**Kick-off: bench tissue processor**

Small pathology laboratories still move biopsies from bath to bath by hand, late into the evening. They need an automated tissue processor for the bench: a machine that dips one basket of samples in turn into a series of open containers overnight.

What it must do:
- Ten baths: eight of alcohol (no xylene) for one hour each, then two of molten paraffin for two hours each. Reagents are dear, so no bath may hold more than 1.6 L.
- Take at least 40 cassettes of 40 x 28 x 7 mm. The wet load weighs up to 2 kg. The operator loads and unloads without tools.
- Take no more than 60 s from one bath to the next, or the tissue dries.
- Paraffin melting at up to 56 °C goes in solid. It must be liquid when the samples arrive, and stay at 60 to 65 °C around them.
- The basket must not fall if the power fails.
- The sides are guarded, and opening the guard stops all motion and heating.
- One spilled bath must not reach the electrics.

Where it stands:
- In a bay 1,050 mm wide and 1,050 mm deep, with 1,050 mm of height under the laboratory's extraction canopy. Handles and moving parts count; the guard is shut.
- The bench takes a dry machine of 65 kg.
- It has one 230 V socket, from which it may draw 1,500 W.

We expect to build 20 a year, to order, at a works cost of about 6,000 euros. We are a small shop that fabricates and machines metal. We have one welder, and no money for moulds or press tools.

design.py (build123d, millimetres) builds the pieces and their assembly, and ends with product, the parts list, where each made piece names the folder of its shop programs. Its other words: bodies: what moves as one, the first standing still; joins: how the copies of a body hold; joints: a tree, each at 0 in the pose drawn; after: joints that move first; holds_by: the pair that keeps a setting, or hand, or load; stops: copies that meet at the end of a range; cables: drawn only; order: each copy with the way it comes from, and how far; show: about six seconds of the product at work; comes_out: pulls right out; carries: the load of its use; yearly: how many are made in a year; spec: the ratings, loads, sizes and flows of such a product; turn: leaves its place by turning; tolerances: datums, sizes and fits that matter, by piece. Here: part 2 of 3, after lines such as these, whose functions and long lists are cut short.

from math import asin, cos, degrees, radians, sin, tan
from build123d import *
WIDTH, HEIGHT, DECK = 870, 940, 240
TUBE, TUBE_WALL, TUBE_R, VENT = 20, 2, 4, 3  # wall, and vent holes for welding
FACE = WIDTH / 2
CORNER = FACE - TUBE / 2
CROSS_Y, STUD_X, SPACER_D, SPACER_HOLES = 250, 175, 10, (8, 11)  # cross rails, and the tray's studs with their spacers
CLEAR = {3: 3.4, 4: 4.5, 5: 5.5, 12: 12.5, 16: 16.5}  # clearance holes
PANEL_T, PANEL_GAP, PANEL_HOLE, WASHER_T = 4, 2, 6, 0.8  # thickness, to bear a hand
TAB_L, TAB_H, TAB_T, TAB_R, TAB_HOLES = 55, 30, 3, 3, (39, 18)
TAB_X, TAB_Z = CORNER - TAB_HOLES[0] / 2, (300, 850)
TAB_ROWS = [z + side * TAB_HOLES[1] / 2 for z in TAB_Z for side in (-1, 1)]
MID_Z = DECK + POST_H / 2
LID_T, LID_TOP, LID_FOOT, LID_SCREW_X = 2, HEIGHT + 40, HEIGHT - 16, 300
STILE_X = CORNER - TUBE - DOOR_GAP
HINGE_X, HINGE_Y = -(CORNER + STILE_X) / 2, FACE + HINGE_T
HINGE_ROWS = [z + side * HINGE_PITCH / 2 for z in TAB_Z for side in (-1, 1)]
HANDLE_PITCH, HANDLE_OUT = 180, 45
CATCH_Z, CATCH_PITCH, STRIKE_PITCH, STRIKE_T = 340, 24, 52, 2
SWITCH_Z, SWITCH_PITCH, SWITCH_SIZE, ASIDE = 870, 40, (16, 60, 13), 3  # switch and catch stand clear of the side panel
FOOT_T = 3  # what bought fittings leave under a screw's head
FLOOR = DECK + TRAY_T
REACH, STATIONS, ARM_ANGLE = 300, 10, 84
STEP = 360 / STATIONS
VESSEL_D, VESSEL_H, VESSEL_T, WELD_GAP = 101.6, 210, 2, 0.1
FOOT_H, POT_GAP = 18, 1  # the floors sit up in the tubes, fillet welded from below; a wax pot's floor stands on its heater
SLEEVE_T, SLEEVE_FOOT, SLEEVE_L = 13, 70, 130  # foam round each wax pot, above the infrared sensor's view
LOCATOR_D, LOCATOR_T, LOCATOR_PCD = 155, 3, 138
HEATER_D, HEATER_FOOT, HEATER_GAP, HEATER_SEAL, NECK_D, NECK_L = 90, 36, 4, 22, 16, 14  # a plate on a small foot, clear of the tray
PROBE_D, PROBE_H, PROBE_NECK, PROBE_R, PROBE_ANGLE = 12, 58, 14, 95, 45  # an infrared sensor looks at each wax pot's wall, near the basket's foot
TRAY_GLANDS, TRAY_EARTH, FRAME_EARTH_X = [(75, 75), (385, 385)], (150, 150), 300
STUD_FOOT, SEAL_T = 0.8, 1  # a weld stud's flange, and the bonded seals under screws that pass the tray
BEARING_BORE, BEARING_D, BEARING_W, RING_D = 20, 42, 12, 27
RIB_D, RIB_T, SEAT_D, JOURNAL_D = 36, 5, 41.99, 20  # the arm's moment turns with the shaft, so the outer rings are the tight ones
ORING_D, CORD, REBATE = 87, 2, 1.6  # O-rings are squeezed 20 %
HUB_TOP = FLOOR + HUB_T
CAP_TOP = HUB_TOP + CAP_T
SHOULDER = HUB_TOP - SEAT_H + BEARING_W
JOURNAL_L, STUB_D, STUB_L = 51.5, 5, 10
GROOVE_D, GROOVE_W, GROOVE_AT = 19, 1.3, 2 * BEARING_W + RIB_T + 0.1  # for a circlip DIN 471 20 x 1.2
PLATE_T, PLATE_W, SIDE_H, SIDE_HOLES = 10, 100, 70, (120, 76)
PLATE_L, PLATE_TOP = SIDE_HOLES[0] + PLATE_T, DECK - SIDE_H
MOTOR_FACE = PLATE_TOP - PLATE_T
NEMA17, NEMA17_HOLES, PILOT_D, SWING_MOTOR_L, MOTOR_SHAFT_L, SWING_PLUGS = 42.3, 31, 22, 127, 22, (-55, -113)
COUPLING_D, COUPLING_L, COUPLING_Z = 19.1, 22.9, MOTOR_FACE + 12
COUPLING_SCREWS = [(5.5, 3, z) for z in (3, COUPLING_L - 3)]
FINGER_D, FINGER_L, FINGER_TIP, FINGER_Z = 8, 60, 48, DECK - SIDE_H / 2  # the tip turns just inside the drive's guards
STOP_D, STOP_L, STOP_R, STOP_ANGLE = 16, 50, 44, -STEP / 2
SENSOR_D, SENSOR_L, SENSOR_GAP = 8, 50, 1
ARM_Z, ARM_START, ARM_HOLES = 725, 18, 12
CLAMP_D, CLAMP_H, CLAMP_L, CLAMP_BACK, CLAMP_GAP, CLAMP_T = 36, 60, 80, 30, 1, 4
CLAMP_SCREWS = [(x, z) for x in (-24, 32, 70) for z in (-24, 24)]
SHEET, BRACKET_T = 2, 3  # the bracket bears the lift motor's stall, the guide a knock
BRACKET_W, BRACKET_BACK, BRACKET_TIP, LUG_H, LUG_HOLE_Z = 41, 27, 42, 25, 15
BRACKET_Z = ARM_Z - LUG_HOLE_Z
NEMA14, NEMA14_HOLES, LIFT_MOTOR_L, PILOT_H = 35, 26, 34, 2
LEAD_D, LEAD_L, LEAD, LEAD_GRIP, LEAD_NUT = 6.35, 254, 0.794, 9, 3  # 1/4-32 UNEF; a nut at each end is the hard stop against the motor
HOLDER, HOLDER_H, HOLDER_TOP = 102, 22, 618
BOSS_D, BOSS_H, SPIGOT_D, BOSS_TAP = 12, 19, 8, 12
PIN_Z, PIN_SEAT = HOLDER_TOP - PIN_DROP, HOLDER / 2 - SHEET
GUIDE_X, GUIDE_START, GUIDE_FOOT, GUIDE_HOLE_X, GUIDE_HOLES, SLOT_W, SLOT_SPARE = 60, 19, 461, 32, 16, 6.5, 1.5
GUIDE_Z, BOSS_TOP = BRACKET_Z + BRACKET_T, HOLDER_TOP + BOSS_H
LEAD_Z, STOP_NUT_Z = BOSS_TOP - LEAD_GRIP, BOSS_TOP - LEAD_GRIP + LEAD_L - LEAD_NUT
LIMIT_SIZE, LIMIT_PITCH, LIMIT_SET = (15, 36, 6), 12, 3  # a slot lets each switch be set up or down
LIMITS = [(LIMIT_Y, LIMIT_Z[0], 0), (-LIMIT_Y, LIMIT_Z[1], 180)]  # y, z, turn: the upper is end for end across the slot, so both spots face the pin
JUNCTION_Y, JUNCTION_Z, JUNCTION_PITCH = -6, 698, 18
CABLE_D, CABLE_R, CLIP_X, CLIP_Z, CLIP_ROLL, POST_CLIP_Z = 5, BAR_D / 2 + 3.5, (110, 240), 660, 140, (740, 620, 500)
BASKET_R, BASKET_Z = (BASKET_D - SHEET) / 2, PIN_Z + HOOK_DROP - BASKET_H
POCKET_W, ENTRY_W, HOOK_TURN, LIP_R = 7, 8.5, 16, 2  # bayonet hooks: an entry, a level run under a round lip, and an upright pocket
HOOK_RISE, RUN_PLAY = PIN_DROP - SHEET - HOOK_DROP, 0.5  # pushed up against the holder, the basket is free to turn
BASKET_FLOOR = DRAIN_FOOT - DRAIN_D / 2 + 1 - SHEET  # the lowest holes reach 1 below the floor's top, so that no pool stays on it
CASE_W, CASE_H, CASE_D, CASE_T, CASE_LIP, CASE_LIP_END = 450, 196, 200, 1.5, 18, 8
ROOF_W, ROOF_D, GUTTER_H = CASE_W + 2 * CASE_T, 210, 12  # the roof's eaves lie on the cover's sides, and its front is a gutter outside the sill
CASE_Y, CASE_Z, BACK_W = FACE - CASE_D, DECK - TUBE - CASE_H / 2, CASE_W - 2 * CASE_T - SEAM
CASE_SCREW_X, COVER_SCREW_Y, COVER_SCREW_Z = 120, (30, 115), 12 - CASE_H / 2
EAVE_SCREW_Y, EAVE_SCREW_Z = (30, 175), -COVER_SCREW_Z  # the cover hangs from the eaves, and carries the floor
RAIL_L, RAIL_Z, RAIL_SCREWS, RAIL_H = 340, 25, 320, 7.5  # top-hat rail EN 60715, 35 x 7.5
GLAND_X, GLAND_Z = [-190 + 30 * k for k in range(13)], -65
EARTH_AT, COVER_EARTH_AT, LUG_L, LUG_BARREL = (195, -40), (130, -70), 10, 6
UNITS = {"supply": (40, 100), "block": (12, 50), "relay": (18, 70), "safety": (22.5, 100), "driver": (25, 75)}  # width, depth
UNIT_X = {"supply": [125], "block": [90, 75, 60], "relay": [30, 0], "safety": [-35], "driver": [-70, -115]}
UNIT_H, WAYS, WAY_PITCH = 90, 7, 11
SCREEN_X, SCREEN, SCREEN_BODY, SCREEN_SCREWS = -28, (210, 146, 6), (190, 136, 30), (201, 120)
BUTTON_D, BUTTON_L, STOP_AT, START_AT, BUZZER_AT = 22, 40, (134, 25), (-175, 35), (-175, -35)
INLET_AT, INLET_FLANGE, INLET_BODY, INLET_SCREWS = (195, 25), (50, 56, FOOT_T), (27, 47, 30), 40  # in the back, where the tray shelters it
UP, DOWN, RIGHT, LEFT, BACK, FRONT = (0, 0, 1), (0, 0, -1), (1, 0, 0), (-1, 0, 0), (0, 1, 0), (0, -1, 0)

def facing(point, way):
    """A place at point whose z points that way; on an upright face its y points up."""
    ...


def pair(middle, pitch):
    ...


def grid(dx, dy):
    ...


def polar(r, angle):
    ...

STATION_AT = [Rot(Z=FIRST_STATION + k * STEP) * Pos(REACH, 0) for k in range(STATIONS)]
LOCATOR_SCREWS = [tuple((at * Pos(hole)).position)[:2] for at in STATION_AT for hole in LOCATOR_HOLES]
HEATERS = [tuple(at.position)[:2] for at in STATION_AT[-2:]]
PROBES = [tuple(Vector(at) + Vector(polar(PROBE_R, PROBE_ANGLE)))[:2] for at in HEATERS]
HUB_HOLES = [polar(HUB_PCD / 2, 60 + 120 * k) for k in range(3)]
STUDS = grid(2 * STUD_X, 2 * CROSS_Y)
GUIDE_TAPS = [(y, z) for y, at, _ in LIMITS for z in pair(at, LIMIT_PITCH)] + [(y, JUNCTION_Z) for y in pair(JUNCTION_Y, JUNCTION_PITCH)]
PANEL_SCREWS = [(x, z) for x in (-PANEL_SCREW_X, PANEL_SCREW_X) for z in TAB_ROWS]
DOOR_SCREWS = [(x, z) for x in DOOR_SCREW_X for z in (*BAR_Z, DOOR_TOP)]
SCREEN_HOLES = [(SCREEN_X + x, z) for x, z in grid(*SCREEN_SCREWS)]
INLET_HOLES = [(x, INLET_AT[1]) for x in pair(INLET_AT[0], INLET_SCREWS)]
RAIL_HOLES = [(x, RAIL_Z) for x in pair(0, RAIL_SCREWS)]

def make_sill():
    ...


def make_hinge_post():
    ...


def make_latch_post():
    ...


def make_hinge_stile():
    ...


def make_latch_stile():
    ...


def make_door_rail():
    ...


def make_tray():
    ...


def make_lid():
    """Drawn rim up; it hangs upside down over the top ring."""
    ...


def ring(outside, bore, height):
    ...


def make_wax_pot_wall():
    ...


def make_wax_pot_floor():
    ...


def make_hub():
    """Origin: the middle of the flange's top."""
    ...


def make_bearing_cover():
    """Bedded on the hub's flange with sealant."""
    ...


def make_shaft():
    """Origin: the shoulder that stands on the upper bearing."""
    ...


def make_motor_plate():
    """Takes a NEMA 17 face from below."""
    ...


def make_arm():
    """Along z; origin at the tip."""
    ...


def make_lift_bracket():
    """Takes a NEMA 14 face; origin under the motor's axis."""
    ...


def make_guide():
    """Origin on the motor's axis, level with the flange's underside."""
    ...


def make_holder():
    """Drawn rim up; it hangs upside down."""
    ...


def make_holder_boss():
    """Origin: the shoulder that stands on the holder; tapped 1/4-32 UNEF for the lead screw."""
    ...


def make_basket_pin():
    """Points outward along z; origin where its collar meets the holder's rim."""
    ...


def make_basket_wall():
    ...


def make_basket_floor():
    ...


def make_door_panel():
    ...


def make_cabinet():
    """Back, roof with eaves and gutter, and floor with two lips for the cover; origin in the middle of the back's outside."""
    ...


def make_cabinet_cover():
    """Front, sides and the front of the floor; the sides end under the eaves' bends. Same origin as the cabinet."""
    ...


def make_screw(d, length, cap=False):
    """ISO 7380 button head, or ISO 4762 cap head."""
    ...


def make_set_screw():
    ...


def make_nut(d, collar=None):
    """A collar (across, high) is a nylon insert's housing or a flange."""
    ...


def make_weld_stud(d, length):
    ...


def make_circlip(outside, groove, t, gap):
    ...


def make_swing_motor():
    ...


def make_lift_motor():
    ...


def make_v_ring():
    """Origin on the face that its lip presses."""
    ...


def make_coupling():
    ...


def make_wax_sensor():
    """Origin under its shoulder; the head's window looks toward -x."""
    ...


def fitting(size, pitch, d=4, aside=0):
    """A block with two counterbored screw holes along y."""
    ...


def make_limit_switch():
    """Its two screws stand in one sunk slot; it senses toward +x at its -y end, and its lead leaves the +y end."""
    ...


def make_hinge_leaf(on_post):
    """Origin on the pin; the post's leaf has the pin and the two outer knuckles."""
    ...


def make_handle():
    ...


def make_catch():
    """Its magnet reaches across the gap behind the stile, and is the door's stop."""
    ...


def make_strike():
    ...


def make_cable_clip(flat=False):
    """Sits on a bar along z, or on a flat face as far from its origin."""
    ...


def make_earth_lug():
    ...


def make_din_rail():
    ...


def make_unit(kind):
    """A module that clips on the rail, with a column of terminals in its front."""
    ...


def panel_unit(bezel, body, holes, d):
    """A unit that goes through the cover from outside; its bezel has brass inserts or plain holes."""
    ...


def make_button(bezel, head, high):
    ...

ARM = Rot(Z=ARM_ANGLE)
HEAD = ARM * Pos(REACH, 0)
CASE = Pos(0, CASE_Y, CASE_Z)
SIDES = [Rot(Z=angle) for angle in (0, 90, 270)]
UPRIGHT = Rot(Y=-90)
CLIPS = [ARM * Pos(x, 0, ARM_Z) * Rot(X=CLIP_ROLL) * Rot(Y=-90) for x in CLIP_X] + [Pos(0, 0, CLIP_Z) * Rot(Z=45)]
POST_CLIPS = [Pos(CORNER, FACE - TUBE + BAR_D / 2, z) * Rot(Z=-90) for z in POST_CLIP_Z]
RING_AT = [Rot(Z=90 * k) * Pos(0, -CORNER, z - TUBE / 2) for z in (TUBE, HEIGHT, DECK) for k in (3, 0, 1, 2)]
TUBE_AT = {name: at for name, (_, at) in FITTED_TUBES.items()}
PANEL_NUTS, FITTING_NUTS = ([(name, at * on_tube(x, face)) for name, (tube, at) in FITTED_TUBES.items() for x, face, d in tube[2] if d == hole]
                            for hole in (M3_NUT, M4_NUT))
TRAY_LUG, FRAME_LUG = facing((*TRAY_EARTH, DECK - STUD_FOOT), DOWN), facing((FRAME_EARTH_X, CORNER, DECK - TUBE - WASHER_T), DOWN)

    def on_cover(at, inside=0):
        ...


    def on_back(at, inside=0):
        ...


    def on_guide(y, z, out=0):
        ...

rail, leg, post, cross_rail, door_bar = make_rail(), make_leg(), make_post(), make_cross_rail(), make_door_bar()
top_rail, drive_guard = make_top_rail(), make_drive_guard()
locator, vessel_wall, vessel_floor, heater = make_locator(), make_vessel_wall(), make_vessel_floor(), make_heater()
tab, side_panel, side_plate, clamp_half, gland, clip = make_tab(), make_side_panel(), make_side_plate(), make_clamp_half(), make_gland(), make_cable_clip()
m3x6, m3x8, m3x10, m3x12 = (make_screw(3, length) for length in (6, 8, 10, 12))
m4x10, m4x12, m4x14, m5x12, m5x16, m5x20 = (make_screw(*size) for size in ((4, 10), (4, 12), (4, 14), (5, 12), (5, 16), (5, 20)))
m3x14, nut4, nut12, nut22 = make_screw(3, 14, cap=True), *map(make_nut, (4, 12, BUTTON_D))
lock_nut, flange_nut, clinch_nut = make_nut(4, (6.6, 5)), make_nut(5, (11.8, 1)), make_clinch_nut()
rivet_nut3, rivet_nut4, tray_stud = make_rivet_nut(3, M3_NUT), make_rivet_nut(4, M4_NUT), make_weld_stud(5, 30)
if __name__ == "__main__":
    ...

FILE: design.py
    nylon, seal, spacer, pin = ring(9, 3.2, WASHER_T), ring(10, 5.2, SEAL_T), ring(SPACER_D, 5.3, TUBE - TUBE_WALL), make_basket_pin()
    lug, lock_washer, post_clip = make_earth_lug(), ring(8, 4.3, WASHER_T), make_cable_clip(flat=True)
    inner_ring, outer_ring = ring(RING_D, BEARING_BORE, BEARING_W), ring(BEARING_D, RING_D + 0.1, BEARING_W)
    post_leaf, door_leaf = make_hinge_leaf(True), make_hinge_leaf(False)

    limit_switch, block, relay, driver = make_limit_switch(), *map(make_unit, ("block", "relay", "driver"))
    bearing_z = (SHOULDER - BEARING_W, SHOULDER - 2 * BEARING_W - RIB_T)
    vessels = [at * Pos(Z=FLOOR) for at in STATION_AT]
    reagents, pots = vessels[:8], vessels[8:]
    tabs = [side * facing((end * TAB_X, -FACE, z), FRONT) * Rot(Z=90 - 90 * end) for side in SIDES for end in (-1, 1) for z in TAB_Z]
    inner_face, under_roof = FACE - TUBE, DECK - TUBE - CASE_T - SEAL_T
    earths = [on_back(EARTH_AT, CASE_T), on_cover(COVER_EARTH_AT, CASE_T), TRAY_LUG]
    cover_screws = [CASE * facing((way[0] * CASE_W / 2, y, COVER_SCREW_Z), way) for way in (LEFT, RIGHT) for y in COVER_SCREW_Y]
    eave_screws = [CASE * facing((way[0] * ROOF_W / 2, y, EAVE_SCREW_Z), way) for way in (LEFT, RIGHT) for y in EAVE_SCREW_Y]

    assembly = Compound(children=[
        *[at * rail for at in RING_AT[:4] + RING_AT[8:-1]],  # Rail
        *[at * top_rail for at in RING_AT[4:8]],  # Top rail
        TUBE_AT["Sill-1"] * make_sill(),  # Sill-1
        *[Pos(x, y, DECK / 2) * UPRIGHT * leg for x, y in grid(2 * CORNER, 2 * CORNER)],  # Leg
        *[Pos(0, y, DECK - TUBE / 2) * cross_rail for y in (-CROSS_Y, CROSS_Y)],  # Cross rail
        *[TUBE_AT[f"Post-{n}"] * post for n in (1, 2)],  # Post
        TUBE_AT["Hinge post-1"] * make_hinge_post(),  # Hinge post-1
        TUBE_AT["Latch post-1"] * make_latch_post(),  # Latch post-1
        *[at * rivet_nut3 for _, at in PANEL_NUTS],  # Panel rivet nut
        *[at * rivet_nut4 for _, at in FITTING_NUTS],  # Fitting rivet nut

        Pos(Z=DECK) * make_tray(),  # Tray-1
        *[facing((x, y, DECK), DOWN) * tray_stud for x, y in STUDS],  # Tray stud
        *[Pos(x, y, DECK - TUBE) * spacer for x, y in STUDS],  # Tray spacer
        *[facing((x, y, DECK - TUBE if y < 0 else under_roof), DOWN) * flange_nut for x, y in STUDS],  # Tray nut
        *[at * locator for at in vessels],  # Locator
        *[Pos(x, y, FLOOR + LOCATOR_T) * m3x6 for x, y in LOCATOR_SCREWS],  # Locator screw
        *[at * heater for at in pots],  # Heater
        *[at * Pos(Z=REBATE / 2) * Torus((HEATER_SEAL + CORD) / 2, CORD / 2) for at in pots],  # Heater O-ring
        *[facing((x, y, DECK), DOWN) * make_nut(NECK_D) for x, y in HEATERS],  # Heater nut
        *[Pos(x, y, FLOOR) * Rot(Z=PROBE_ANGLE) * make_wax_sensor() for x, y in PROBES],  # Wax sensor
        *[facing((x, y, DECK), DOWN) * nut12 for x, y in PROBES],  # Wax sensor nut
        *[at * vessel_wall for at in reagents],  # Vessel wall
        *[at * Pos(Z=FOOT_H) * vessel_floor for at in reagents],  # Vessel floor
        *[at * Pos(Z=POT_GAP) * make_wax_pot_wall() for at in pots],  # Wax pot wall
        *[at * Pos(Z=FOOT_H) * make_wax_pot_floor() for at in pots],  # Wax pot floor
        *[at * Pos(Z=SLEEVE_FOOT) * ring(VESSEL_D + 2 * SLEEVE_T, VESSEL_D, SLEEVE_L) for at in pots],  # Pot sleeve
        *[Pos(x, y, FLOOR) * gland for x, y in TRAY_GLANDS],  # Tray gland
        *[facing((x, y, DECK), DOWN) * nut12 for x, y in TRAY_GLANDS],  # Tray gland nut
        facing((*TRAY_EARTH, DECK), DOWN) * make_weld_stud(4, 8),  # Tray earth stud-1

        Pos(Z=HUB_TOP) * make_hub(),  # Hub-1
        Pos(Z=FLOOR + REBATE / 2) * Torus((ORING_D + CORD) / 2, CORD / 2),  # Hub O-ring-1
        Pos(Z=HUB_TOP) * make_bearing_cover(),  # Bearing cover-1
        Pos(Z=CAP_TOP) * make_v_ring(),  # Shaft seal-1
        *[Pos(x, y, z) * seal for z, holes in ((CAP_TOP, HUB_HOLES), (FLOOR, grid(*SIDE_HOLES)), (under_roof, STUDS[1::2])) for x, y in holes],  # Bonded washer
        *[Pos(x, y, CAP_TOP + SEAL_T) * m5x20 for x, y in HUB_HOLES],  # Hub screw
        *[facing((x, y, DECK), DOWN) * flange_nut for x, y in HUB_HOLES],  # Hub nut
        *[Pos(Z=z) * outer_ring for z in bearing_z],  # Bearing outer ring
        *[Pos(Z=z) * inner_ring for z in bearing_z],  # Bearing inner ring
        Pos(Z=SHOULDER) * Rot(Z=STEP) * make_shaft(),  # Shaft-1

        Pos(Z=SHOULDER - GROOVE_AT - GROOVE_W) * make_circlip(24.2, GROOVE_D, GROOVE_W - 0.1, 3),  # Circlip-1
        Rot(Z=STEP) * facing((FINGER_TIP, 0, FINGER_Z), LEFT) * ring(FINGER_D, 0, FINGER_L),  # Stop finger-1
        Rot(Z=STEP) * facing((0, JOURNAL_D / 2, FINGER_Z), BACK) * make_set_screw(),  # Finger screw-1
        Pos(Z=COUPLING_Z) * make_coupling(),  # Coupling-1
        *[Pos(Z=COUPLING_Z) * facing(at, BACK) * make_screw(2.5, 8, cap=True) for at in COUPLING_SCREWS],  # Coupling screw
        *[Pos(x, 0, FINGER_Z) * side_plate for x in pair(0, SIDE_HOLES[0])],  # Side plate
        *[Pos(x, y, FLOOR + SEAL_T) * m5x12 for x, y in grid(*SIDE_HOLES)],  # Side plate screw
        Pos(Z=PLATE_TOP) * make_motor_plate(),  # Motor plate-1
        *[facing((x, y, MOTOR_FACE), DOWN) * m5x16 for x, y in grid(*SIDE_HOLES)],  # Motor plate screw
        Pos(*polar(STOP_R, STOP_ANGLE), MOTOR_FACE) * ring(STOP_D, 0, STOP_L),  # Stop pin-1
        Pos(Z=MOTOR_FACE) * make_swing_motor(),  # Swing motor-1
        Pos(Z=MOTOR_FACE - 20) * ring(STUB_D, 0, MOTOR_SHAFT_L + 20),  # Swing motor shaft-1
        *[Pos(x, y, PLATE_TOP) * m3x14 for x, y in grid(NEMA17_HOLES, NEMA17_HOLES)],  # Swing motor screw
        facing((FINGER_TIP + SENSOR_GAP, 0, FINGER_Z), RIGHT) * ring(SENSOR_D, 0, SENSOR_L),  # Home sensor-1
        facing((PLATE_L / 2, 0, FINGER_Z), RIGHT) * make_nut(8),  # Sensor nut-1
        *[facing((0, way[1] * PLATE_W / 2, FINGER_Z), way) * drive_guard for way in (FRONT, BACK)],  # Drive guard
        *[facing((x, way[1] * (PLATE_W / 2 + CASE_T), FINGER_Z), way) * m3x6 for way in (FRONT, BACK) for x in pair(0, SIDE_HOLES[0])],  # Drive guard screw

        *[ARM * Pos(Z=ARM_Z) * Rot(X=angle) * clamp_half for angle in (0, 180)],  # Clamp half
        *[ARM * facing((x, CLAMP_T, ARM_Z + z), BACK) * m4x14 for x, z in CLAMP_SCREWS],  # Clamp screw
        *[ARM * facing((x, -CLAMP_T, ARM_Z + z), FRONT) * lock_nut for x, z in CLAMP_SCREWS],  # Clamp nut
        HEAD * facing((-BRACKET_BACK, 0, ARM_Z), RIGHT) * make_arm(),  # Arm-1
        *[at * clip for at in CLIPS],  # Cable clip
        HEAD * Pos(Z=BRACKET_Z) * make_lift_bracket(),  # Lift bracket-1
        *[HEAD * facing((BRACKET_T - BRACKET_BACK, y, ARM_Z), RIGHT) * m4x10 for y in pair(0, ARM_HOLES)],  # Bracket screw

        HEAD * facing((0, 0, GUIDE_Z), DOWN) * make_lift_motor(),  # Lift motor-1
        *[HEAD * facing((x, y, BRACKET_Z), DOWN) * m3x6 for x, y in grid(NEMA14_HOLES, NEMA14_HOLES)],  # Lift motor screw
        HEAD * Pos(Z=GUIDE_Z) * make_guide(),  # Guide-1
        *[HEAD * Pos(GUIDE_HOLE_X, y, GUIDE_Z + BRACKET_T) * m4x12 for y in pair(0, GUIDE_HOLES)],  # Guide screw
        *[HEAD * facing((GUIDE_HOLE_X, y, BRACKET_Z), DOWN) * lock_nut for y in pair(0, GUIDE_HOLES)],  # Guide nut
        *[on_guide(y, z) * Rot(Z=turn) * limit_switch for y, z, turn in LIMITS],  # Limit switch
        on_guide(JUNCTION_Y, JUNCTION_Z) * Rot(Z=90) * fitting((18, 28, 10), JUNCTION_PITCH, 3),  # Junction-1
        *[on_guide(y, z, FOOT_T) * m3x6 for y, z in GUIDE_TAPS],  # Limit switch screw

        HEAD * Pos(Z=LEAD_Z) * ring(LEAD_D, 0, LEAD_L),  # Lead screw-1
        HEAD * Pos(Z=STOP_NUT_Z) * make_nut(LEAD_D),  # Stop nut-1
        HEAD * Pos(Z=BOSS_TOP) * make_nut(LEAD_D),  # Holder nut-1
        HEAD * Pos(Z=HOLDER_TOP) * make_holder_boss(),  # Holder boss-1
        HEAD * facing((0, 0, HOLDER_TOP), DOWN) * make_holder(),  # Holder-1
        *[HEAD * Rot(Z=90 * k) * facing((PIN_SEAT, 0, PIN_Z), RIGHT) * pin for k in range(4)],  # Basket pin
        HEAD * Pos(Z=BASKET_Z) * make_basket_wall(),  # Basket wall-1
        HEAD * Pos(Z=BASKET_Z + BASKET_FLOOR) * make_basket_floor(),  # Basket floor-1

        *[side * facing((0, PANEL_T - FACE, MID_Z), FRONT) * side_panel for side in SIDES],  # Side panel
        *[at * tab for at in tabs],  # Tab
        *[side * facing((x, PANEL_T - FACE, z), BACK) * nylon for side in SIDES for x, z in PANEL_SCREWS],  # Panel washer
        *[side * facing((x, PANEL_T + WASHER_T - FACE, z), BACK) * m3x8 for side in SIDES for x, z in PANEL_SCREWS],  # Panel screw
        *[side * facing((x, -FACE - TAB_T, z), FRONT) * m3x10 for side in SIDES for x in (-CORNER, CORNER) for z in TAB_ROWS],  # Tab screw

        TUBE_AT["Hinge stile-1"] * make_hinge_stile(),  # Hinge stile-1
        TUBE_AT["Latch stile-1"] * make_latch_stile(),  # Latch stile-1
        TUBE_AT["Door rail-1"] * make_door_rail(),  # Door rail-1
        *[TUBE_AT[f"Door bar-{n}"] * door_bar for n in (1, 2)],  # Door bar
        facing((0, FACE, MID_Z), BACK) * make_door_panel(),  # Door panel-1
        *[facing((x, FACE + PANEL_T, z), BACK) * nylon for x, z in DOOR_SCREWS],  # Door washer
        *[facing((x, FACE + PANEL_T + WASHER_T, z), BACK) * m3x12 for x, z in DOOR_SCREWS],  # Door screw
        *[Pos(HINGE_X, HINGE_Y, z) * post_leaf for z in TAB_Z],  # Post leaf
        *[Pos(HINGE_X, HINGE_Y, z) * door_leaf for z in TAB_Z],  # Door leaf
        *[facing((-CORNER, FACE + FOOT_T, z), BACK) * m4x12 for z in HINGE_ROWS],  # Post leaf screw
        *[facing((-STILE_X, FACE + FOOT_T, z), BACK) * m4x12 for z in HINGE_ROWS],  # Door leaf screw
        facing((STILE_X, FACE, MID_Z), BACK) * make_handle(),  # Handle-1
        *[facing((STILE_X, FACE + FOOT_T, z), BACK) * m4x12 for z in pair(MID_Z, HANDLE_PITCH)],  # Handle screw
        facing((STILE_X, inner_face, CATCH_Z), FRONT) * make_strike(),  # Strike-1
        *[facing((STILE_X, inner_face - STRIKE_T, z), FRONT) * m4x10 for z in pair(CATCH_Z, STRIKE_PITCH)],  # Strike screw
        facing((STILE_X, inner_face, SWITCH_Z), FRONT) * fitting(SWITCH_SIZE, SWITCH_PITCH),  # Door magnet-1
        *[facing((STILE_X, inner_face - FOOT_T, z), FRONT) * m4x12 for z in pair(SWITCH_Z, SWITCH_PITCH)],  # Door magnet screw
        facing((CORNER, inner_face, CATCH_Z), FRONT) * make_catch(),  # Magnetic catch-1
        facing((CORNER, inner_face, SWITCH_Z), FRONT) * fitting(SWITCH_SIZE, SWITCH_PITCH, aside=ASIDE),  # Door switch-1
        *[facing((CORNER, inner_face - FOOT_T, z), FRONT) * m4x12 for z in pair(CATCH_Z, CATCH_PITCH) + pair(SWITCH_Z, SWITCH_PITCH)],  # Latch post screw
        *[at * post_clip for at in POST_CLIPS],  # Post clip
        facing((0, 0, LID_TOP), DOWN) * make_lid(),  # Lid-1
        *[at * Pos(Z=LID_T) * m4x10 for tube, at in FITTING_NUTS if tube.startswith("Top rail")],  # Lid screw

        CASE * make_cabinet(),  # Cabinet-1
        *[Pos(x, CORNER, under_roof) * ring(9, 4.2, SEAL_T) for x in (-CASE_SCREW_X, CASE_SCREW_X)],  # Cabinet washer
        *[facing((x, CORNER, under_roof), DOWN) * m4x12 for x in (-CASE_SCREW_X, CASE_SCREW_X)],  # Cabinet screw
        *[at * Pos(Z=-2 * CASE_T) * Rot(X=180) * clinch_nut for at in cover_screws],  # Lip nut
        *[on_back(at) * clinch_nut for at in RAIL_HOLES],  # Mounting rail nut
        on_back((0, RAIL_Z), CASE_T) * make_din_rail(),  # Mounting rail-1
        *[on_back(at, CASE_T + 1) * m3x6 for at in RAIL_HOLES],  # Mounting rail screw
        on_back((UNIT_X["supply"][0], RAIL_Z), CASE_T) * make_unit("supply"),  # Power supply-1
        *[on_back((x, RAIL_Z), CASE_T) * block for x in UNIT_X["block"]],  # Terminal block
        *[on_back((x, RAIL_Z), CASE_T) * relay for x in UNIT_X["relay"]],  # Heater relay
        on_back((UNIT_X["safety"][0], RAIL_Z), CASE_T) * make_unit("safety"),  # Safety relay-1
        *[on_back((x, RAIL_Z), CASE_T) * driver for x in UNIT_X["driver"]],  # Stepper driver
        *[on_back((x, GLAND_Z)) * gland for x in GLAND_X],  # Gland
        *[on_back((x, GLAND_Z), CASE_T) * nut12 for x in GLAND_X],  # Gland nut
        *[at * m4x10 for at in (on_back(EARTH_AT), on_cover(COVER_EARTH_AT))],  # Earth stud
        *[at * lug for at in earths + [FRAME_LUG]],  # Earth lug
        *[at * lock_washer for at in [at * Pos(Z=WASHER_T) for at in earths] + [FRAME_LUG * Pos(Z=-WASHER_T)]],  # Earth lock washer
        FRAME_LUG * Pos(Z=WASHER_T) * m4x10,  # Frame earth screw-1
        *[at * Pos(Z=2 * WASHER_T) * nut4 for at in earths],  # Earth nut
        CASE * make_cabinet_cover(),  # Cabinet cover-1
        *[at * Pos(Z=-2 * CASE_T) * Rot(X=180) * clinch_nut for at in eave_screws],  # Cover nut
        *[at * m3x6 for at in cover_screws + eave_screws],  # Cover screw
        on_cover((SCREEN_X, 0)) * panel_unit(SCREEN, SCREEN_BODY, grid(*SCREEN_SCREWS), 3),  # Controller-1
        on_back(INLET_AT) * panel_unit(INLET_FLANGE, INLET_BODY, [(x, 0) for x in pair(0, INLET_SCREWS)], CLEAR[3]),  # Mains inlet-1
        *[on_cover(at, CASE_T) * m3x6 for at in SCREEN_HOLES],  # Bezel screw
        *[on_back(at, CASE_T) * clinch_nut for at in INLET_HOLES],  # Inlet nut
        *[on_back(at) * Pos(Z=FOOT_T) * m3x6 for at in INLET_HOLES],  # Inlet screw
        on_cover(STOP_AT) * make_button(50, 36, 28),  # Emergency stop-1
        on_cover(START_AT) * make_button(32, 28, 12),  # Start button-1
        on_cover(BUZZER_AT) * make_button(30, 28, 9),  # Buzzer-1
        *[on_cover(at, CASE_T) * nut22 for at in (STOP_AT, START_AT, BUZZER_AT)],  # Button nut
    ])


def made(material, finish, *names):
    return {name: {"folder": name.lower().replace(" ", "_"), "material": material, "finish": finish} for name in names}


def unit(name, finish, material, grams, *threads):
    """A bought unit; a thread is (male, d, pitch, from, to)."""
    keys = ("male", "d", "pitch", "from", "to")
    return {"bought": name, "finish": finish, "material": material, "grams": grams, "threads": [dict(zip(keys, t)) for t in threads]}


def tapped(d, pitch, places, start, end):
    return [(False, d, pitch, (x, y, start), (x, y, end)) for x, y in places]


def copies(name, last, first=1):
    return [f"{name}-{n}" for n in range(first, last + 1)]


def put(what, way, travel=40):
    return {"put": [what] if isinstance(what, str) else what, "from": way, "travel": travel}


def group(name, first, *steps):
    return {"group": name, "steps": [{"put": [first]}, *steps]}


def turned(place, way):
    return tuple((place * Pos(way)).position - place.position)


A2, A4, HARD, ALU, STEEL = "stainless steel 304", "stainless steel 316", "stainless steel 420", "aluminium 6061-T6", "stainless steel"
OUTWARD, INWARD, PORT, STARBOARD = (turned(ARM, way) for way in (RIGHT, LEFT, BACK, FRONT))
BUTTON_THREAD = (True, BUTTON_D, 1.5, (0, 0, 0), (0, 0, -12))
SWING_MOTOR, LIFT_MOTOR = "stepper motor NEMA 17, 24 V 0.5 N m, with encoder and brake", "non-captive linear stepper actuator NEMA 14, 24 V 222 N, self-locking screw 1/4-32 x 254"
HINGE, DOOR_SWITCH = "door hinge 43 x 50, opens 180 degrees", "magnetic door safety switch 24 V"
FASTENERS = {
    "ISO7380 M3x6": ["Mounting rail screw", "Cover screw", "Bezel screw", "Inlet screw"],
    "ISO7380 M3x6, thread lock": ["Lift motor screw", "Limit switch screw", "Drive guard screw"], "ISO7380 M3x6, thread sealant": ["Locator screw"],
    "ISO7380 M3x8": ["Panel screw"], "ISO7380 M3x10": ["Tab screw"], "ISO7380 M3x12": ["Door screw"],
    "ISO7380 M4x10": ["Earth stud", "Frame earth screw"], "ISO7380 M4x10, thread lock": ["Bracket screw", "Strike screw", "Lid screw"],
    "ISO7380 M4x12": ["Guide screw", "Cabinet screw"], "ISO7380 M4x14": ["Clamp screw"],
    "ISO7380 M4x12, thread lock": ["Post leaf screw", "Door leaf screw", "Handle screw", "Door magnet screw", "Latch post screw"],
    "ISO7380 M5x12, thread lock": ["Side plate screw"], "ISO7380 M5x20": ["Hub screw"], "ISO7380 M5x16, thread lock": ["Motor plate screw"],
    "ISO4762 M2.5x8, thread lock": ["Coupling screw"], "ISO4762 M3x14, thread lock": ["Swing motor screw"], "ISO4026 M4x6, thread lock": ["Finger screw"],
    "ISO4032 M4": ["Earth nut"], "ISO10511 M4": ["Clamp nut", "Guide nut"],
    "ISO4035 M8x1": ["Sensor nut"], "ISO4035 M12x1.5": ["Gland nut", "Tray gland nut"], "ISO4035 M12x1": ["Wax sensor nut"],
    "ISO4035 M16x1.5": ["Heater nut"], "ISO2338 16x50": ["Stop pin"],
}
PIECES = {
    **made(ALU, "light grey paint", "Rail", "Top rail", "Sill", "Cross rail", "Leg", "Post", "Hinge post", "Latch post", "Hinge stile", "Latch stile", "Door rail", "Door bar"),
    **made(A2, STEEL, "Tray", "Hub", "Bearing cover", "Shaft", "Arm", "Lift bracket", "Guide", "Holder", "Holder boss", "Basket pin", "Tab",
           "Wax pot wall", "Wax pot floor", "Cabinet", "Cabinet cover", "Drive guard"),
    **made(A4, STEEL, "Side plate", "Motor plate", "Basket wall", "Basket floor"),
    **made(ALU, "aluminium", "Locator"),
    **made("aluminium 5052-H32", "aluminium", "Lid"),  # folds without cracking
    **made("PP", "white plastic", "Vessel wall", "Vessel floor"),
    **made("acrylic", "clear", "Side panel", "Door panel"),
    **{name: {"bought": size, "material": A2, "finish": STEEL} for size, names in FASTENERS.items() for name in names},
    **{name: {"bought": "BEARING 6004, 2Z C3"} for name in ("Bearing outer ring", "Bearing inner ring")},
    **{name: {"bought": "GLAND M12"} for name in ("Gland", "Tray gland")},  # each has an O-ring in its shoulder
    **{name: {"bought": "CLINCH M3", "material": HARD, "finish": STEEL} for name in ("Lip nut", "Cover nut", "Mounting rail nut", "Inlet nut")},
    **{name: {**unit(f"small-head rivet nut M{d}", STEEL, A2, grams, *tapped(d, pitch, [(0, 0)], -3, -d - 4)), "set": True}
       for name, d, pitch, grams in (("Panel rivet nut", 3, 0.5, 0.8), ("Fitting rivet nut", 4, 0.7, 1.2))},
    **{name: unit(f"weld stud ISO 13918 PT M{d} x {length}", STEEL, A2, grams, (True, d, pitch, (0, 0, 1.5), (0, 0, length)))
       for name, d, pitch, length, grams in (("Tray stud", 5, 0.8, 30, 4), ("Tray earth stud", 4, 0.7, 8, 1))},
    **{name: unit("serrated flange lock nut DIN 6923 M5", STEEL, A2, 2, *tapped(5, 0.8, [(0, 0)], 0, 5)) for name in ("Tray nut", "Hub nut")},
    **{name: unit("wide nylon washer 3.2 x 9 x 0.8", "white plastic", "PA6", 0.05) for name in ("Panel washer", "Door washer")},
    "Tray spacer": unit("spacer 10 x 5.3 x 18", "aluminium", ALU, 3),

    **{name: unit(f"bonded sealing washer M{d}, steel ring with FKM lip", STEEL, A2, 0.4)  # the lip, squeezed 20 %, is left out
       for name, d in (("Bonded washer", 5), ("Cabinet washer", 4))},
    **{name: {"bought": f"ORING {d}x{CORD}", "material": "rubber FKM", "finish": "black rubber"} for name, d in (("Hub O-ring", ORING_D), ("Heater O-ring", HEATER_SEAL))},
    "Shaft seal": unit("V-ring VA-25", "black rubber", "rubber FKM", 2),
    "Pot sleeve": unit("closed-cell nitrile foam pipe insulation 102 x 13, for 105 C, cut to 130", "black rubber", "rubber NBR", 37),
    "Stop finger": unit("hardened dowel pin ISO 8734 8 x 60", STEEL, HARD, 23),
    **{name: unit("thin nut 1/4-32 UNEF, thread lock", STEEL, A2, 1, *tapped(LEAD_D, LEAD, [(0, 0)], 0, LEAD_NUT)) for name in ("Stop nut", "Holder nut")},
    "Post clip": unit("flat adhesive cable clip for 5 mm cable", "white plastic", "PA6", 1),
    "Circlip": unit("circlip DIN 471 20 x 1.2", STEEL, "stainless spring steel 301", 2),
    "Coupling": unit("clamping beam coupling 19.1 x 22.9, bores 5", "aluminium", "aluminium 7075-T6", 15,
                     *[(False, 2.5, 0.45, (x, -0.3, z), (x, -7, z)) for x, _, z in COUPLING_SCREWS]),
    "Swing motor": unit(SWING_MOTOR, "dark grey paint", ALU, 590, *tapped(3, 0.5, grid(NEMA17_HOLES, NEMA17_HOLES), 0, -4.5)),
    "Swing motor shaft": unit(SWING_MOTOR, STEEL, A2, 6.5),
    "Lift motor": unit(LIFT_MOTOR, "dark grey paint", ALU, 160, *tapped(3, 0.5, grid(NEMA14_HOLES, NEMA14_HOLES), 0, -4.5)),
    "Lead screw": unit(LIFT_MOTOR, STEEL, A2, 55, (True, LEAD_D, LEAD, (0, 0, 0), (0, 0, LEAD_L))),
    "Clamp half": unit("split tee clamp for 25.4 mm bars", "aluminium", ALU, 90),
    "Heater": unit("sealed heating plate 230 V 600 W with built-in Pt100 on its own lead, thermostat and thermal fuse", "aluminium", ALU, 270,
                   (True, NECK_D, 1.5, (0, 0, 0), (0, 0, -NECK_L))),
    # It has an O-ring in its shoulder, and reads a band of matt tape on the pot; both are left out
    "Wax sensor": unit("infrared temperature sensor M12, 24 V, 4 to 20 mA, with right-angle head", STEEL, A2, 70, (True, PROBE_D, 1, (0, 0, 0), (0, 0, -PROBE_NECK))),
    "Home sensor": unit("inductive sensor M8, 24 V", "nickel", "brass C360", 20, (True, SENSOR_D, 1, (0, 0, 0), (0, 0, SENSOR_L))),
    "Limit switch": unit("flat inductive proximity sensor 24 V, range 3, sensing from the side of its head, slotted", "black plastic", "PBT-GF30", 8),
    "Junction": unit("three-way cable junction 24 V, IP67", "black plastic", "PBT-GF30", 12),
    "Cable clip": unit("adhesive cable clip for 5 mm cable", "white plastic", "PA6", 1),
    "Post leaf": unit(HINGE, "light grey paint", "zinc", 45), "Door leaf": unit(HINGE, "light grey paint", "zinc", 40),
    "Handle": unit("bow handle, holes 180 apart", "light grey plastic", "PA6-GF30", 60),
    "Magnetic catch": unit("magnetic door catch 30 N", "light grey plastic", "PA6", 30),
    "Strike": unit("strike plate of the magnetic door catch", STEEL, "stainless steel 430", 11),
    "Door switch": unit(DOOR_SWITCH, "dark grey plastic", "PBT-GF30", 30),
    "Door magnet": unit("coded actuator magnet", "dark grey plastic", "PBT-GF30", 25),
    "Mounting rail": unit("top-hat DIN rail 35 x 7.5", "zinc steel", "galvanised steel DX51D", 110),
    "Power supply": unit("DIN rail power supply 230 V to 24 V 75 W", "light grey plastic", "PC V0", 400),
    "Terminal block": unit("DIN rail terminal block, 7 ways, 230 V 24 A", "light grey plastic", "PA6 V0", 30),
    "Heater relay": unit("DIN rail solid-state relay 230 V 10 A, 24 V input", "black plastic", "PC V0", 130),
    "Safety relay": unit("safety relay 24 V 6 A for magnetic guard switches, with monitored reset", "yellow plastic", "PC V0", 160),
    "Stepper driver": unit("DIN rail stepper driver 24 V 2 A", "black plastic", "PC V0", 150),
    "Controller": unit("PLC with 7 inch touch screen, 24 V 7 W, pulse outputs, Pt100 and 4 to 20 mA inputs", "dark grey plastic", "PC-ABS V0", 700,
                       *tapped(3, 0.5, grid(*SCREEN_SCREWS), 0, 5.2)),
    "Mains inlet": unit("IEC C14 inlet 230 V with two-pole switch and 10 A fuse", "black plastic", "PA6-GF30 V0", 40),  # its detachable lead is left out
    "Emergency stop": unit("emergency stop switch 22 mm, 24 V, normally closed", "red plastic", "PC", 50, BUTTON_THREAD),
    "Start button": unit("double start and stop push button 22 mm, 24 V", "green plastic", "PC", 35, BUTTON_THREAD),
    "Buzzer": unit("panel buzzer 22 mm, 24 V", "black plastic", "PC", 20, BUTTON_THREAD),
    "Earth lug": unit("ring terminal M4", "tin", "copper", 2),
    "Earth lock washer": unit("toothed lock washer DIN 6798 A4.3", STEEL, A2, 0.2),
    "Button nut": unit("panel nut M22 x 1.5", "black plastic", "PA6", 2, *tapped(BUTTON_D, 1.5, [(0, 0)], 0, 5)),
}
PIECES["Holder boss"]["threads"] = [{"male": False, "d": LEAD_D, "pitch": LEAD, "from": (0, 0, BOSS_H), "to": (0, 0, BOSS_H - BOSS_TAP)}]

# Frame: each ring runs left, front, right, back. Seams in metal are TIG welded. Each vessel's floor is held on a plug and gets a full
# 3 mm fillet inside the foot, by hot gas in the plastic ones; the bead stays as laid. The studs are capacitor-discharge welded and leave no hole in the tray.
RINGS = [copies("Rail", 4), copies("Top rail", 4), copies("Rail", 7, 5) + ["Sill-1"]]
BOTTOM, TOP, MIDDLE = RINGS
LEGS, POSTS = ["Leg-1", "Leg-3", "Leg-4", "Leg-2"], ["Post-1", "Post-2", "Latch post-1", "Hinge post-1"]
STILES, DOOR_RAILS = ["Hinge stile-1", "Latch stile-1"], ["Door rail-1", *copies("Door bar", 2)]

WALLS, FLOORS = (copies(f"Vessel {part}", 8) + copies(f"Wax pot {part}", 2) for part in ("wall", "floor"))
PINS, TRAY_STUDS = copies("Basket pin", 4), copies("Tray stud", 4) + ["Tray earth stud-1"]
LIFTED = ["Lead screw-1", "Stop nut-1", "Holder nut-1", "Holder boss-1", "Holder-1", *PINS]
CABINET_NUTS = copies("Lip nut", 4) + copies("Mounting rail nut", 2) + copies("Inlet nut", 2)
RIVET_NUTS = [(f"{name} rivet nut-{n}", *nut) for name, nuts in (("Panel", PANEL_NUTS), ("Fitting", FITTING_NUTS)) for n, nut in enumerate(nuts, 1)]
JOINS = [
    *[[tubes[k - 1], tubes[k], "weld"] for tubes in RINGS for k in range(4)],
    *[[uprights[k], tubes[(k + n) % 4], "weld"] for uprights, tubes in ((LEGS, BOTTOM), (LEGS, MIDDLE), (POSTS, MIDDLE), (POSTS, TOP))
      for k in range(4) for n in (0, 1)],
    *[[cross, side, "weld"] for cross in copies("Cross rail", 2) for side in MIDDLE[::2]],
    *[[stile, bar, "weld"] for stile in STILES for bar in DOOR_RAILS],
    *[[wall, floor, "weld"] for wall, floor in zip(WALLS, FLOORS)], *[[wall, "Tray-1", "rests"] for wall in WALLS[:8]],
    *[[floor, heater, "rests"] for floor, heater in zip(FLOORS[8:], copies("Heater", 2))],
    *[[sleeve, wall, "glue"] for sleeve, wall in zip(copies("Pot sleeve", 2), WALLS[8:])],
    *[[part, "Holder-1", "weld"] for part in PINS + ["Holder boss-1"]], ["Basket floor-1", "Basket wall-1", "weld"],
    *[["Tray-1", stud, "weld"] for stud in TRAY_STUDS], *[[nut, tube, "stake"] for nut, tube, _ in RIVET_NUTS],
    *[[nut, "Cabinet-1", "press"] for nut in CABINET_NUTS], *[[nut, "Cabinet cover-1", "press"] for nut in copies("Cover nut", 4)],
    *[[race, "Hub-1", "press"] for race in copies("Bearing outer ring", 2)],
    *[[race, "Shaft-1", "press"] for race in copies("Bearing inner ring", 2)],
    ["Circlip-1", "Shaft-1", "snap"], ["Shaft seal-1", "Shaft-1", "press"],  # the circlip is fitted with pliers
    ["Stop pin-1", "Motor plate-1", "press"], ["Coupling-1", "Shaft-1", "clamp"], ["Coupling-1", "Swing motor shaft-1", "clamp"],
    *[[half, bar, "clamp"] for half in copies("Clamp half", 2) for bar in ("Shaft-1", "Arm-1")],
    *[[clip, bar, "glue"] for clip, bar in zip(copies("Cable clip", 3), ("Arm-1", "Arm-1", "Shaft-1"))],
    *[[clip, "Latch post-1", "glue"] for clip in copies("Post clip", 3)],
]
MODULES = ["Power supply-1", *copies("Terminal block", 3), *copies("Heater relay", 2), "Safety relay-1", *copies("Stepper driver", 2)]
JOINS += [[module, "Mounting rail-1", "snap"] for module in MODULES]


def ring_group(name, tubes):
    return group(name, tubes[0], put(tubes[1], FRONT), put(tubes[3], BACK), put(tubes[2], RIGHT))


def rivet_steps(tubes):
    """The rivet nuts of these tubes, those that face one way in one step."""
    nuts = [(nut, Vector(turned(at, UP))) for nut, tube, at in RIVET_NUTS if tube in tubes]
    steps = [put([nut for nut, out in nuts if out.dot(Vector(way)) > 0.5], way) for way in (LEFT, RIGHT, FRONT, BACK, DOWN)]
    return [step for step in steps if step["put"]]


def earth_steps(n, way, travel):
    return [put(f"Earth {part}-{n}", way, travel) for part in ("lug", "lock washer", "nut")]


def panel_steps(n):
    out, back = turned(SIDES[n], FRONT), turned(SIDES[n], BACK)
    washers, screws, tab_screws = (copies(name, 8 * n + 8, 8 * n + 1) for name in ("Panel washer", "Panel screw", "Tab screw"))
    return [group(f"panel {n + 1}", f"Side panel-{n + 1}", put(copies("Tab", 4 * n + 4, 4 * n + 1), out), put(washers, back), put(screws, back)),
            put(f"@panel {n + 1}", out), put(tab_screws, out)]


# Frame and door are coated before their rivet nuts are set. Grease holds the two spacers above the cabinet until it is under them.
# The tee clamp is tightened with the basket standing in a vessel in a centring sleeve, which sets reach, angle and plumb together.
# The coupling's lower screw and the drive's screws are tightened with both shafts in line, before the drive's guards go on
ORDER = [
    {"put": [BOTTOM[0]]}, put(BOTTOM[1], FRONT), put(BOTTOM[3], BACK), put(BOTTOM[2], RIGHT), put(LEGS, UP),
    ring_group("middle ring", MIDDLE), put("@middle ring", UP), put(copies("Cross rail", 2), UP), put(POSTS, UP),
    ring_group("top ring", TOP), put("@top ring", UP), *rivet_steps(POSTS + MIDDLE + TOP),
    *[put(part, DOWN) for part in ("Earth lock washer-4", "Earth lug-4", "Frame earth screw-1")],
    group("cabinet", "Cabinet-1", put(CABINET_NUTS[:2], RIGHT), put(CABINET_NUTS[2:4], LEFT), put(CABINET_NUTS[4:6], FRONT),
          put(CABINET_NUTS[6:], BACK, 220), put("Mains inlet-1", FRONT), put(copies("Inlet screw", 2), FRONT),
          put("Mounting rail-1", BACK, 220), put(copies("Mounting rail screw", 2), BACK, 220),
          put(copies("Gland", len(GLAND_X)), FRONT), put(copies("Gland nut", len(GLAND_X)), BACK, 220),
          put("Earth stud-1", FRONT), *earth_steps(1, BACK, 220), put(MODULES, BACK, 220)),
    put(["Tray spacer-2", "Tray spacer-4"], DOWN), put("@cabinet", BACK, 220), put(copies("Cabinet washer", 2), DOWN), put(copies("Cabinet screw", 2), DOWN),
    group("shaft", "Shaft-1", put(["Bearing outer ring-1", "Bearing inner ring-1"], DOWN, 70)),
    group("spindle", "Hub-1", put("@shaft", UP, 70), put(["Bearing outer ring-2", "Bearing inner ring-2"], DOWN, 50), put("Circlip-1", DOWN),
          put("Hub O-ring-1", DOWN, 70), put("Coupling-1", DOWN), put(copies("Coupling screw", 2), BACK)),
    group("drive", "Motor plate-1", put("Stop pin-1", DOWN, 60), put(["Swing motor-1", "Swing motor shaft-1"], DOWN), put(copies("Swing motor screw", 4), UP),
          put(copies("Side plate", 2), UP), put(copies("Motor plate screw", 4), DOWN), put("Home sensor-1", RIGHT, 60), put("Sensor nut-1", RIGHT)),
    group("tray", "Tray-1", put(TRAY_STUDS, DOWN), put("@spindle", UP, 100), put("Bearing cover-1", UP, 520), put("Shaft seal-1", UP, 520),
          put(copies("Bonded washer", 7), UP), put(copies("Hub screw", 3), UP),
          put(copies("Hub nut", 3), DOWN), put("Stop finger-1", turned(Rot(Z=STEP), RIGHT), 80), put("Finger screw-1", turned(Rot(Z=STEP), BACK)),
          put("@drive", DOWN, 80), put(copies("Side plate screw", 4), UP),
          put("Drive guard-1", FRONT), put("Drive guard-2", BACK), put(copies("Drive guard screw", 2), FRONT), put(copies("Drive guard screw", 4, 3), BACK),
          put(copies("Tray gland", 2), UP), put(copies("Tray gland nut", 2), DOWN),
          put(copies("Locator", STATIONS), UP), put(copies("Locator screw", len(LOCATOR_SCREWS)), UP),
          put(copies("Heater O-ring", 2), UP), put(copies("Heater", 2) + copies("Wax sensor", 2), UP),
          put(copies("Heater nut", 2) + copies("Wax sensor nut", 2), DOWN), *earth_steps(3, DOWN, 40)),
    put("@tray", UP, 920), put(["Tray spacer-1", "Tray spacer-3"], DOWN, DECK), put(["Tray nut-1", "Tray nut-3"], DOWN, DECK),
    *[{"put": parts, "path": [(0, 0, -15), (0, 220, 0)]} for parts in (copies("Bonded washer", 9, 8), ["Tray nut-2", "Tray nut-4"])],
    group("cover", "Cabinet cover-1", put(copies("Cover nut", 2), RIGHT), put(copies("Cover nut", 4, 3), LEFT),
          put(["Controller-1", "Emergency stop-1", "Start button-1", "Buzzer-1", "Earth stud-2"], BACK, 60),
          put(copies("Bezel screw", 4) + copies("Button nut", 3), FRONT, 220), *earth_steps(2, FRONT, 220)),
    put("@cover", BACK, 220), *[put(copies("Cover screw", 2 * n, 2 * n - 1), way) for n, way in enumerate((LEFT, RIGHT, LEFT, RIGHT), 1)],
    *[step for n, (wall, floor) in enumerate(zip(WALLS, FLOORS), 1)
      for step in (group(f"vessel {n}", wall, put(floor, DOWN), *([put(f"Pot sleeve-{n - 8}", UP, 150)] if n > 8 else [])),
                   put(f"@vessel {n}", UP, 720))],
    group("basket", "Basket wall-1", put("Basket floor-1", DOWN)),
    group("holder", "Holder-1", put("Holder boss-1", UP), *[put(pin, way, 20) for pin, way in zip(PINS, (INWARD, STARBOARD, OUTWARD, PORT))]),
    group("guide", "Guide-1", put(copies("Limit switch", 2) + ["Junction-1"], OUTWARD), put(copies("Limit switch screw", 6), OUTWARD)),
    group("head", "Arm-1", put("Lift bracket-1", OUTWARD), put(copies("Bracket screw", 2), OUTWARD, 80),
          put(["Lift motor-1", "Lead screw-1"], UP, 150), put(copies("Lift motor screw", 4), DOWN),
          put("Stop nut-1", UP), put("Holder nut-1", DOWN), put("@holder", DOWN),
          put("@guide", OUTWARD), put(copies("Guide screw", 2), UP), put(copies("Guide nut", 2), DOWN),
          {"put": ["@basket"], "path": [(0, 0, -RUN_PLAY), (0, 0, -220)], "lead": RUN_PLAY * 360 / HOOK_TURN, "at": (*polar(REACH, ARM_ANGLE), PIN_Z),
           "aside": {part: (0, 0, -HOOK_RISE) for part in LIFTED}},  # the holder is run down onto the basket, which is turned and then picked up
          put("Clamp half-1", PORT), put("Clamp half-2", STARBOARD), put(copies("Clamp screw", 6), PORT), put(copies("Clamp nut", 6), STARBOARD)),
    put("@head", UP, 560), *[put(clip, turned(at, RIGHT)) for clip, at in zip(copies("Cable clip", 3), CLIPS)],
    put(["Magnetic catch-1", "Door switch-1"], FRONT), put(copies("Latch post screw", 4) + copies("Post clip", 3), FRONT),
    *[step for n in range(3) for step in panel_steps(n)],
    group("door", STILES[0], put(DOOR_RAILS, RIGHT), put(STILES[1], RIGHT), *rivet_steps(STILES + DOOR_RAILS),
          put(["Door panel-1", "Handle-1"], BACK), put(copies("Door washer", 9), BACK),
          put(copies("Door screw", 9) + copies("Handle screw", 2), BACK), put(["Strike-1", "Door magnet-1"], FRONT),
          put(copies("Strike screw", 2) + copies("Door magnet screw", 2), FRONT),
          *[put([f"Post leaf-{n}", f"Door leaf-{n}"], BACK) for n in (1, 2)], put(copies("Door leaf screw", 4), BACK)),
    put("@door", BACK, 60), put(copies("Post leaf screw", 4), BACK),
    put("Lid-1", UP), *[put(copies("Lid screw", 2 * n, 2 * n - 1), way) for n, way in enumerate((LEFT, FRONT, RIGHT, BACK), 1)],
]


# Wiring; an end in the cabinet is (point, the way in which its wire leaves)
def cable(d, colour, *stops):
    return {"d": d, "finish": f"{colour} plastic", "through": [[body, tuple(at), tuple(way)] for body, at, way in stops]}


def terminal(kind, n, way):
    return Vector(UNIT_X[kind][n], CASE_Y + CASE_T + UNITS[kind][1] - 1, CASE_Z + RAIL_Z + ((WAYS - 1) / 2 - way) * WAY_PITCH), BACK


def behind(at, depth, dx=0, dz=0):
    return Vector(at[0] + dx, FACE - depth, CASE_Z + at[1] + dz), FRONT


def plc(n):
    return behind((SCREEN_X, 0), SCREEN_BODY[2], 8 * (n - 10), -55)


def mouth(n):
    return Vector(GLAND_X[n], CASE_Y + 8, CASE_Z + GLAND_Z), BACK


def loom(start, end):
    """From one end to the other, by way of the free room between the rail's units and the cover."""
    (a, leaves), (b, meets) = start, end
    across = Vector(b.X - a.X, 0, b.Z - a.Z).normalized()
    return [("frame", a, leaves), ("frame", ((a.X + b.X) / 2, LOOM_Y, (a.Z + b.Z) / 2), across), ("frame", b, -Vector(meets))]


def core(colour, start, end, d=2.5):
    return cable(d, colour, *loom(start, end))


def led_in(n, end=None):
    """In through a gland, and on to an end if one is named."""
    return [("frame", mouth(n)[0] - Vector(0, 40), BACK), *(loom(mouth(n), end) if end else [("frame", *mouth(n))])]


def through_tray(n):
    return [("frame", (*TRAY_GLANDS[n], z), DOWN) for z in (FLOOR + 22, DECK - 10)]


def lug_end(at):
    return "frame", (at * Pos(0, LUG_L, LUG_BARREL)).position, DOWN


def on_head(x, y, z, way):
    return "arm", (HEAD * Pos(x, y, z)).position, turned(ARM, way)


LOOM_Y, LIVE, NEUTRAL, EARTH = FACE - 70, "brown", "blue", "green-yellow"
STUD_LUG = Vector(EARTH_AT[0], CASE_Y + CASE_T + LUG_BARREL, CASE_Z + EARTH_AT[1] + LUG_L), BACK
INLET = [(Vector(INLET_AT[0], CASE_Y + INLET_BODY[2], CASE_Z + INLET_AT[1] + dz), BACK) for dz in (14, 0, -14)]
STOP_IN, STOP_OUT = (behind(STOP_AT, BUTTON_L, dz=dz) for dz in (5, -5))
LIMIT_X, JUNCTION_X = GUIDE_X + LIMIT_SIZE[2] / 2, GUIDE_X + 5
CABLES = [
    # Mains: inlet with switch and fuse, then the blocks for live, neutral and earth
    core(LIVE, INLET[0], terminal("block", 0, 6)), core(NEUTRAL, INLET[1], terminal("block", 1, 6)), core(EARTH, INLET[2], STUD_LUG),
    core(EARTH, STUD_LUG, terminal("block", 2, 6)), core(EARTH, STUD_LUG, behind(COVER_EARTH_AT, CASE_T + LUG_BARREL, dz=LUG_L)),
    *[core(colour, terminal("block", n, n), terminal("supply", 0, n)) for n, colour in enumerate((LIVE, NEUTRAL, EARTH))],
    # Tray and frame each have an earth wire of their own
    cable(3.5, EARTH, lug_end(TRAY_LUG), *led_in(11, terminal("block", 2, 3))),
    cable(3.5, EARTH, lug_end(FRAME_LUG), ("frame", (250, 190, 90), (-0.7, -0.5, -0.5)), *led_in(12, terminal("block", 2, 1))),
    # Heaters: a sheathed three-core lead each. The controller pulses their relays by the Pt100 in each plate, up to 90 C, and the pot's
    # infrared sensor trims that; each sensor has a lead of its own. If the pot's wall doesn't follow the plate, no pot is there and the plate goes off
    *[wire for n, (heater, probe) in enumerate(zip(HEATERS, PROBES)) for wire in (
        cable(6, "black", ("frame", Vector(*heater, FLOOR - NECK_L) + (2.5, 0, 0), DOWN), *led_in(9 + n)),
        core(LIVE, terminal("block", 0, 1 + n), terminal("relay", n, 0)), core(LIVE, terminal("relay", n, 1), mouth(9 + n)),
        core(NEUTRAL, mouth(9 + n), terminal("block", 1, 4 + n)), core(EARTH, mouth(9 + n), terminal("block", 2, 4 + n)),
        cable(4, "white", ("frame", Vector(*heater, FLOOR - NECK_L) - (3, 0, 0), DOWN), *led_in(7 + n, plc(18 + 2 * n))),
        cable(4, "grey", ("frame", (*probe, FLOOR - PROBE_NECK), DOWN), *led_in(5 + n, plc(17 + 2 * n))),
        *[core(colour, plc(13 + 2 * n + k), terminal("relay", n, 5 + k), 1.5) for k, colour in enumerate(("red", "black"))])],
    # 24 V goes straight to the controller, and through the emergency stop to the safety relay. That feeds the drivers, and the
    # controller's outputs for heater relays and brake, only while the door is shut, and only once the start button has reset it
    *[core("red", terminal("supply", 0, 5), end, 2) for end in (plc(11), STOP_IN)],
    core("red", STOP_OUT, terminal("safety", 0, 0), 2),
    *[core("red", terminal("safety", 0, 1), end, 2) for end in (plc(10), terminal("driver", 0, 0), terminal("driver", 1, 0))],
    core("white", behind(START_AT, BUTTON_L), terminal("safety", 0, 2), 1.5), core("white", terminal("safety", 0, 5), plc(9), 1.5),
    *[core("black", terminal("supply", 0, 6), end, 2) for end in (plc(12), terminal("safety", 0, 6), terminal("driver", 0, 1), terminal("driver", 1, 1))],
    # Step, direction and enable in one sheath; start button and buzzer
    *[core("grey", plc(6 + n), terminal("driver", n, 3), 4) for n in (0, 1)],
    *[core(colour, behind(at, BUTTON_L, dz=dz), behind((SCREEN_X, 0), SCREEN_BODY[2], dz - 30 * n, 55), 1.5)
      for n, at in enumerate((START_AT, BUZZER_AT)) for colour, dz in (("red", 5), ("black", -5))],
    # Sheathed leads: swing motor, encoder and brake, home sensor, door switch
    *[cable(5, "grey", ("frame", (0, NEMA17 / 2 + 10, MOTOR_FACE + z), BACK), *led_in(n, end))
      for z, n, end in zip(SWING_PLUGS, (1, 2), (terminal("driver", 0, 6), plc(3)))],
    cable(4, "grey", ("frame", (FINGER_TIP + SENSOR_GAP + SENSOR_L, 0, FINGER_Z), RIGHT), ("frame", (110, 60, 120), (-0.5, 0.5, -0.7)), *led_in(3, plc(8))),
    cable(4, "grey", ("frame", (CORNER, CORNER - 14, SWITCH_Z - SWITCH_SIZE[1] / 2), DOWN), *[("frame", (at * Pos(CABLE_R, 0)).position, DOWN) for at in POST_CLIPS],
          *through_tray(1), ("frame", (260, 160, 70), LEFT), *led_in(4, terminal("safety", 0, 4))),
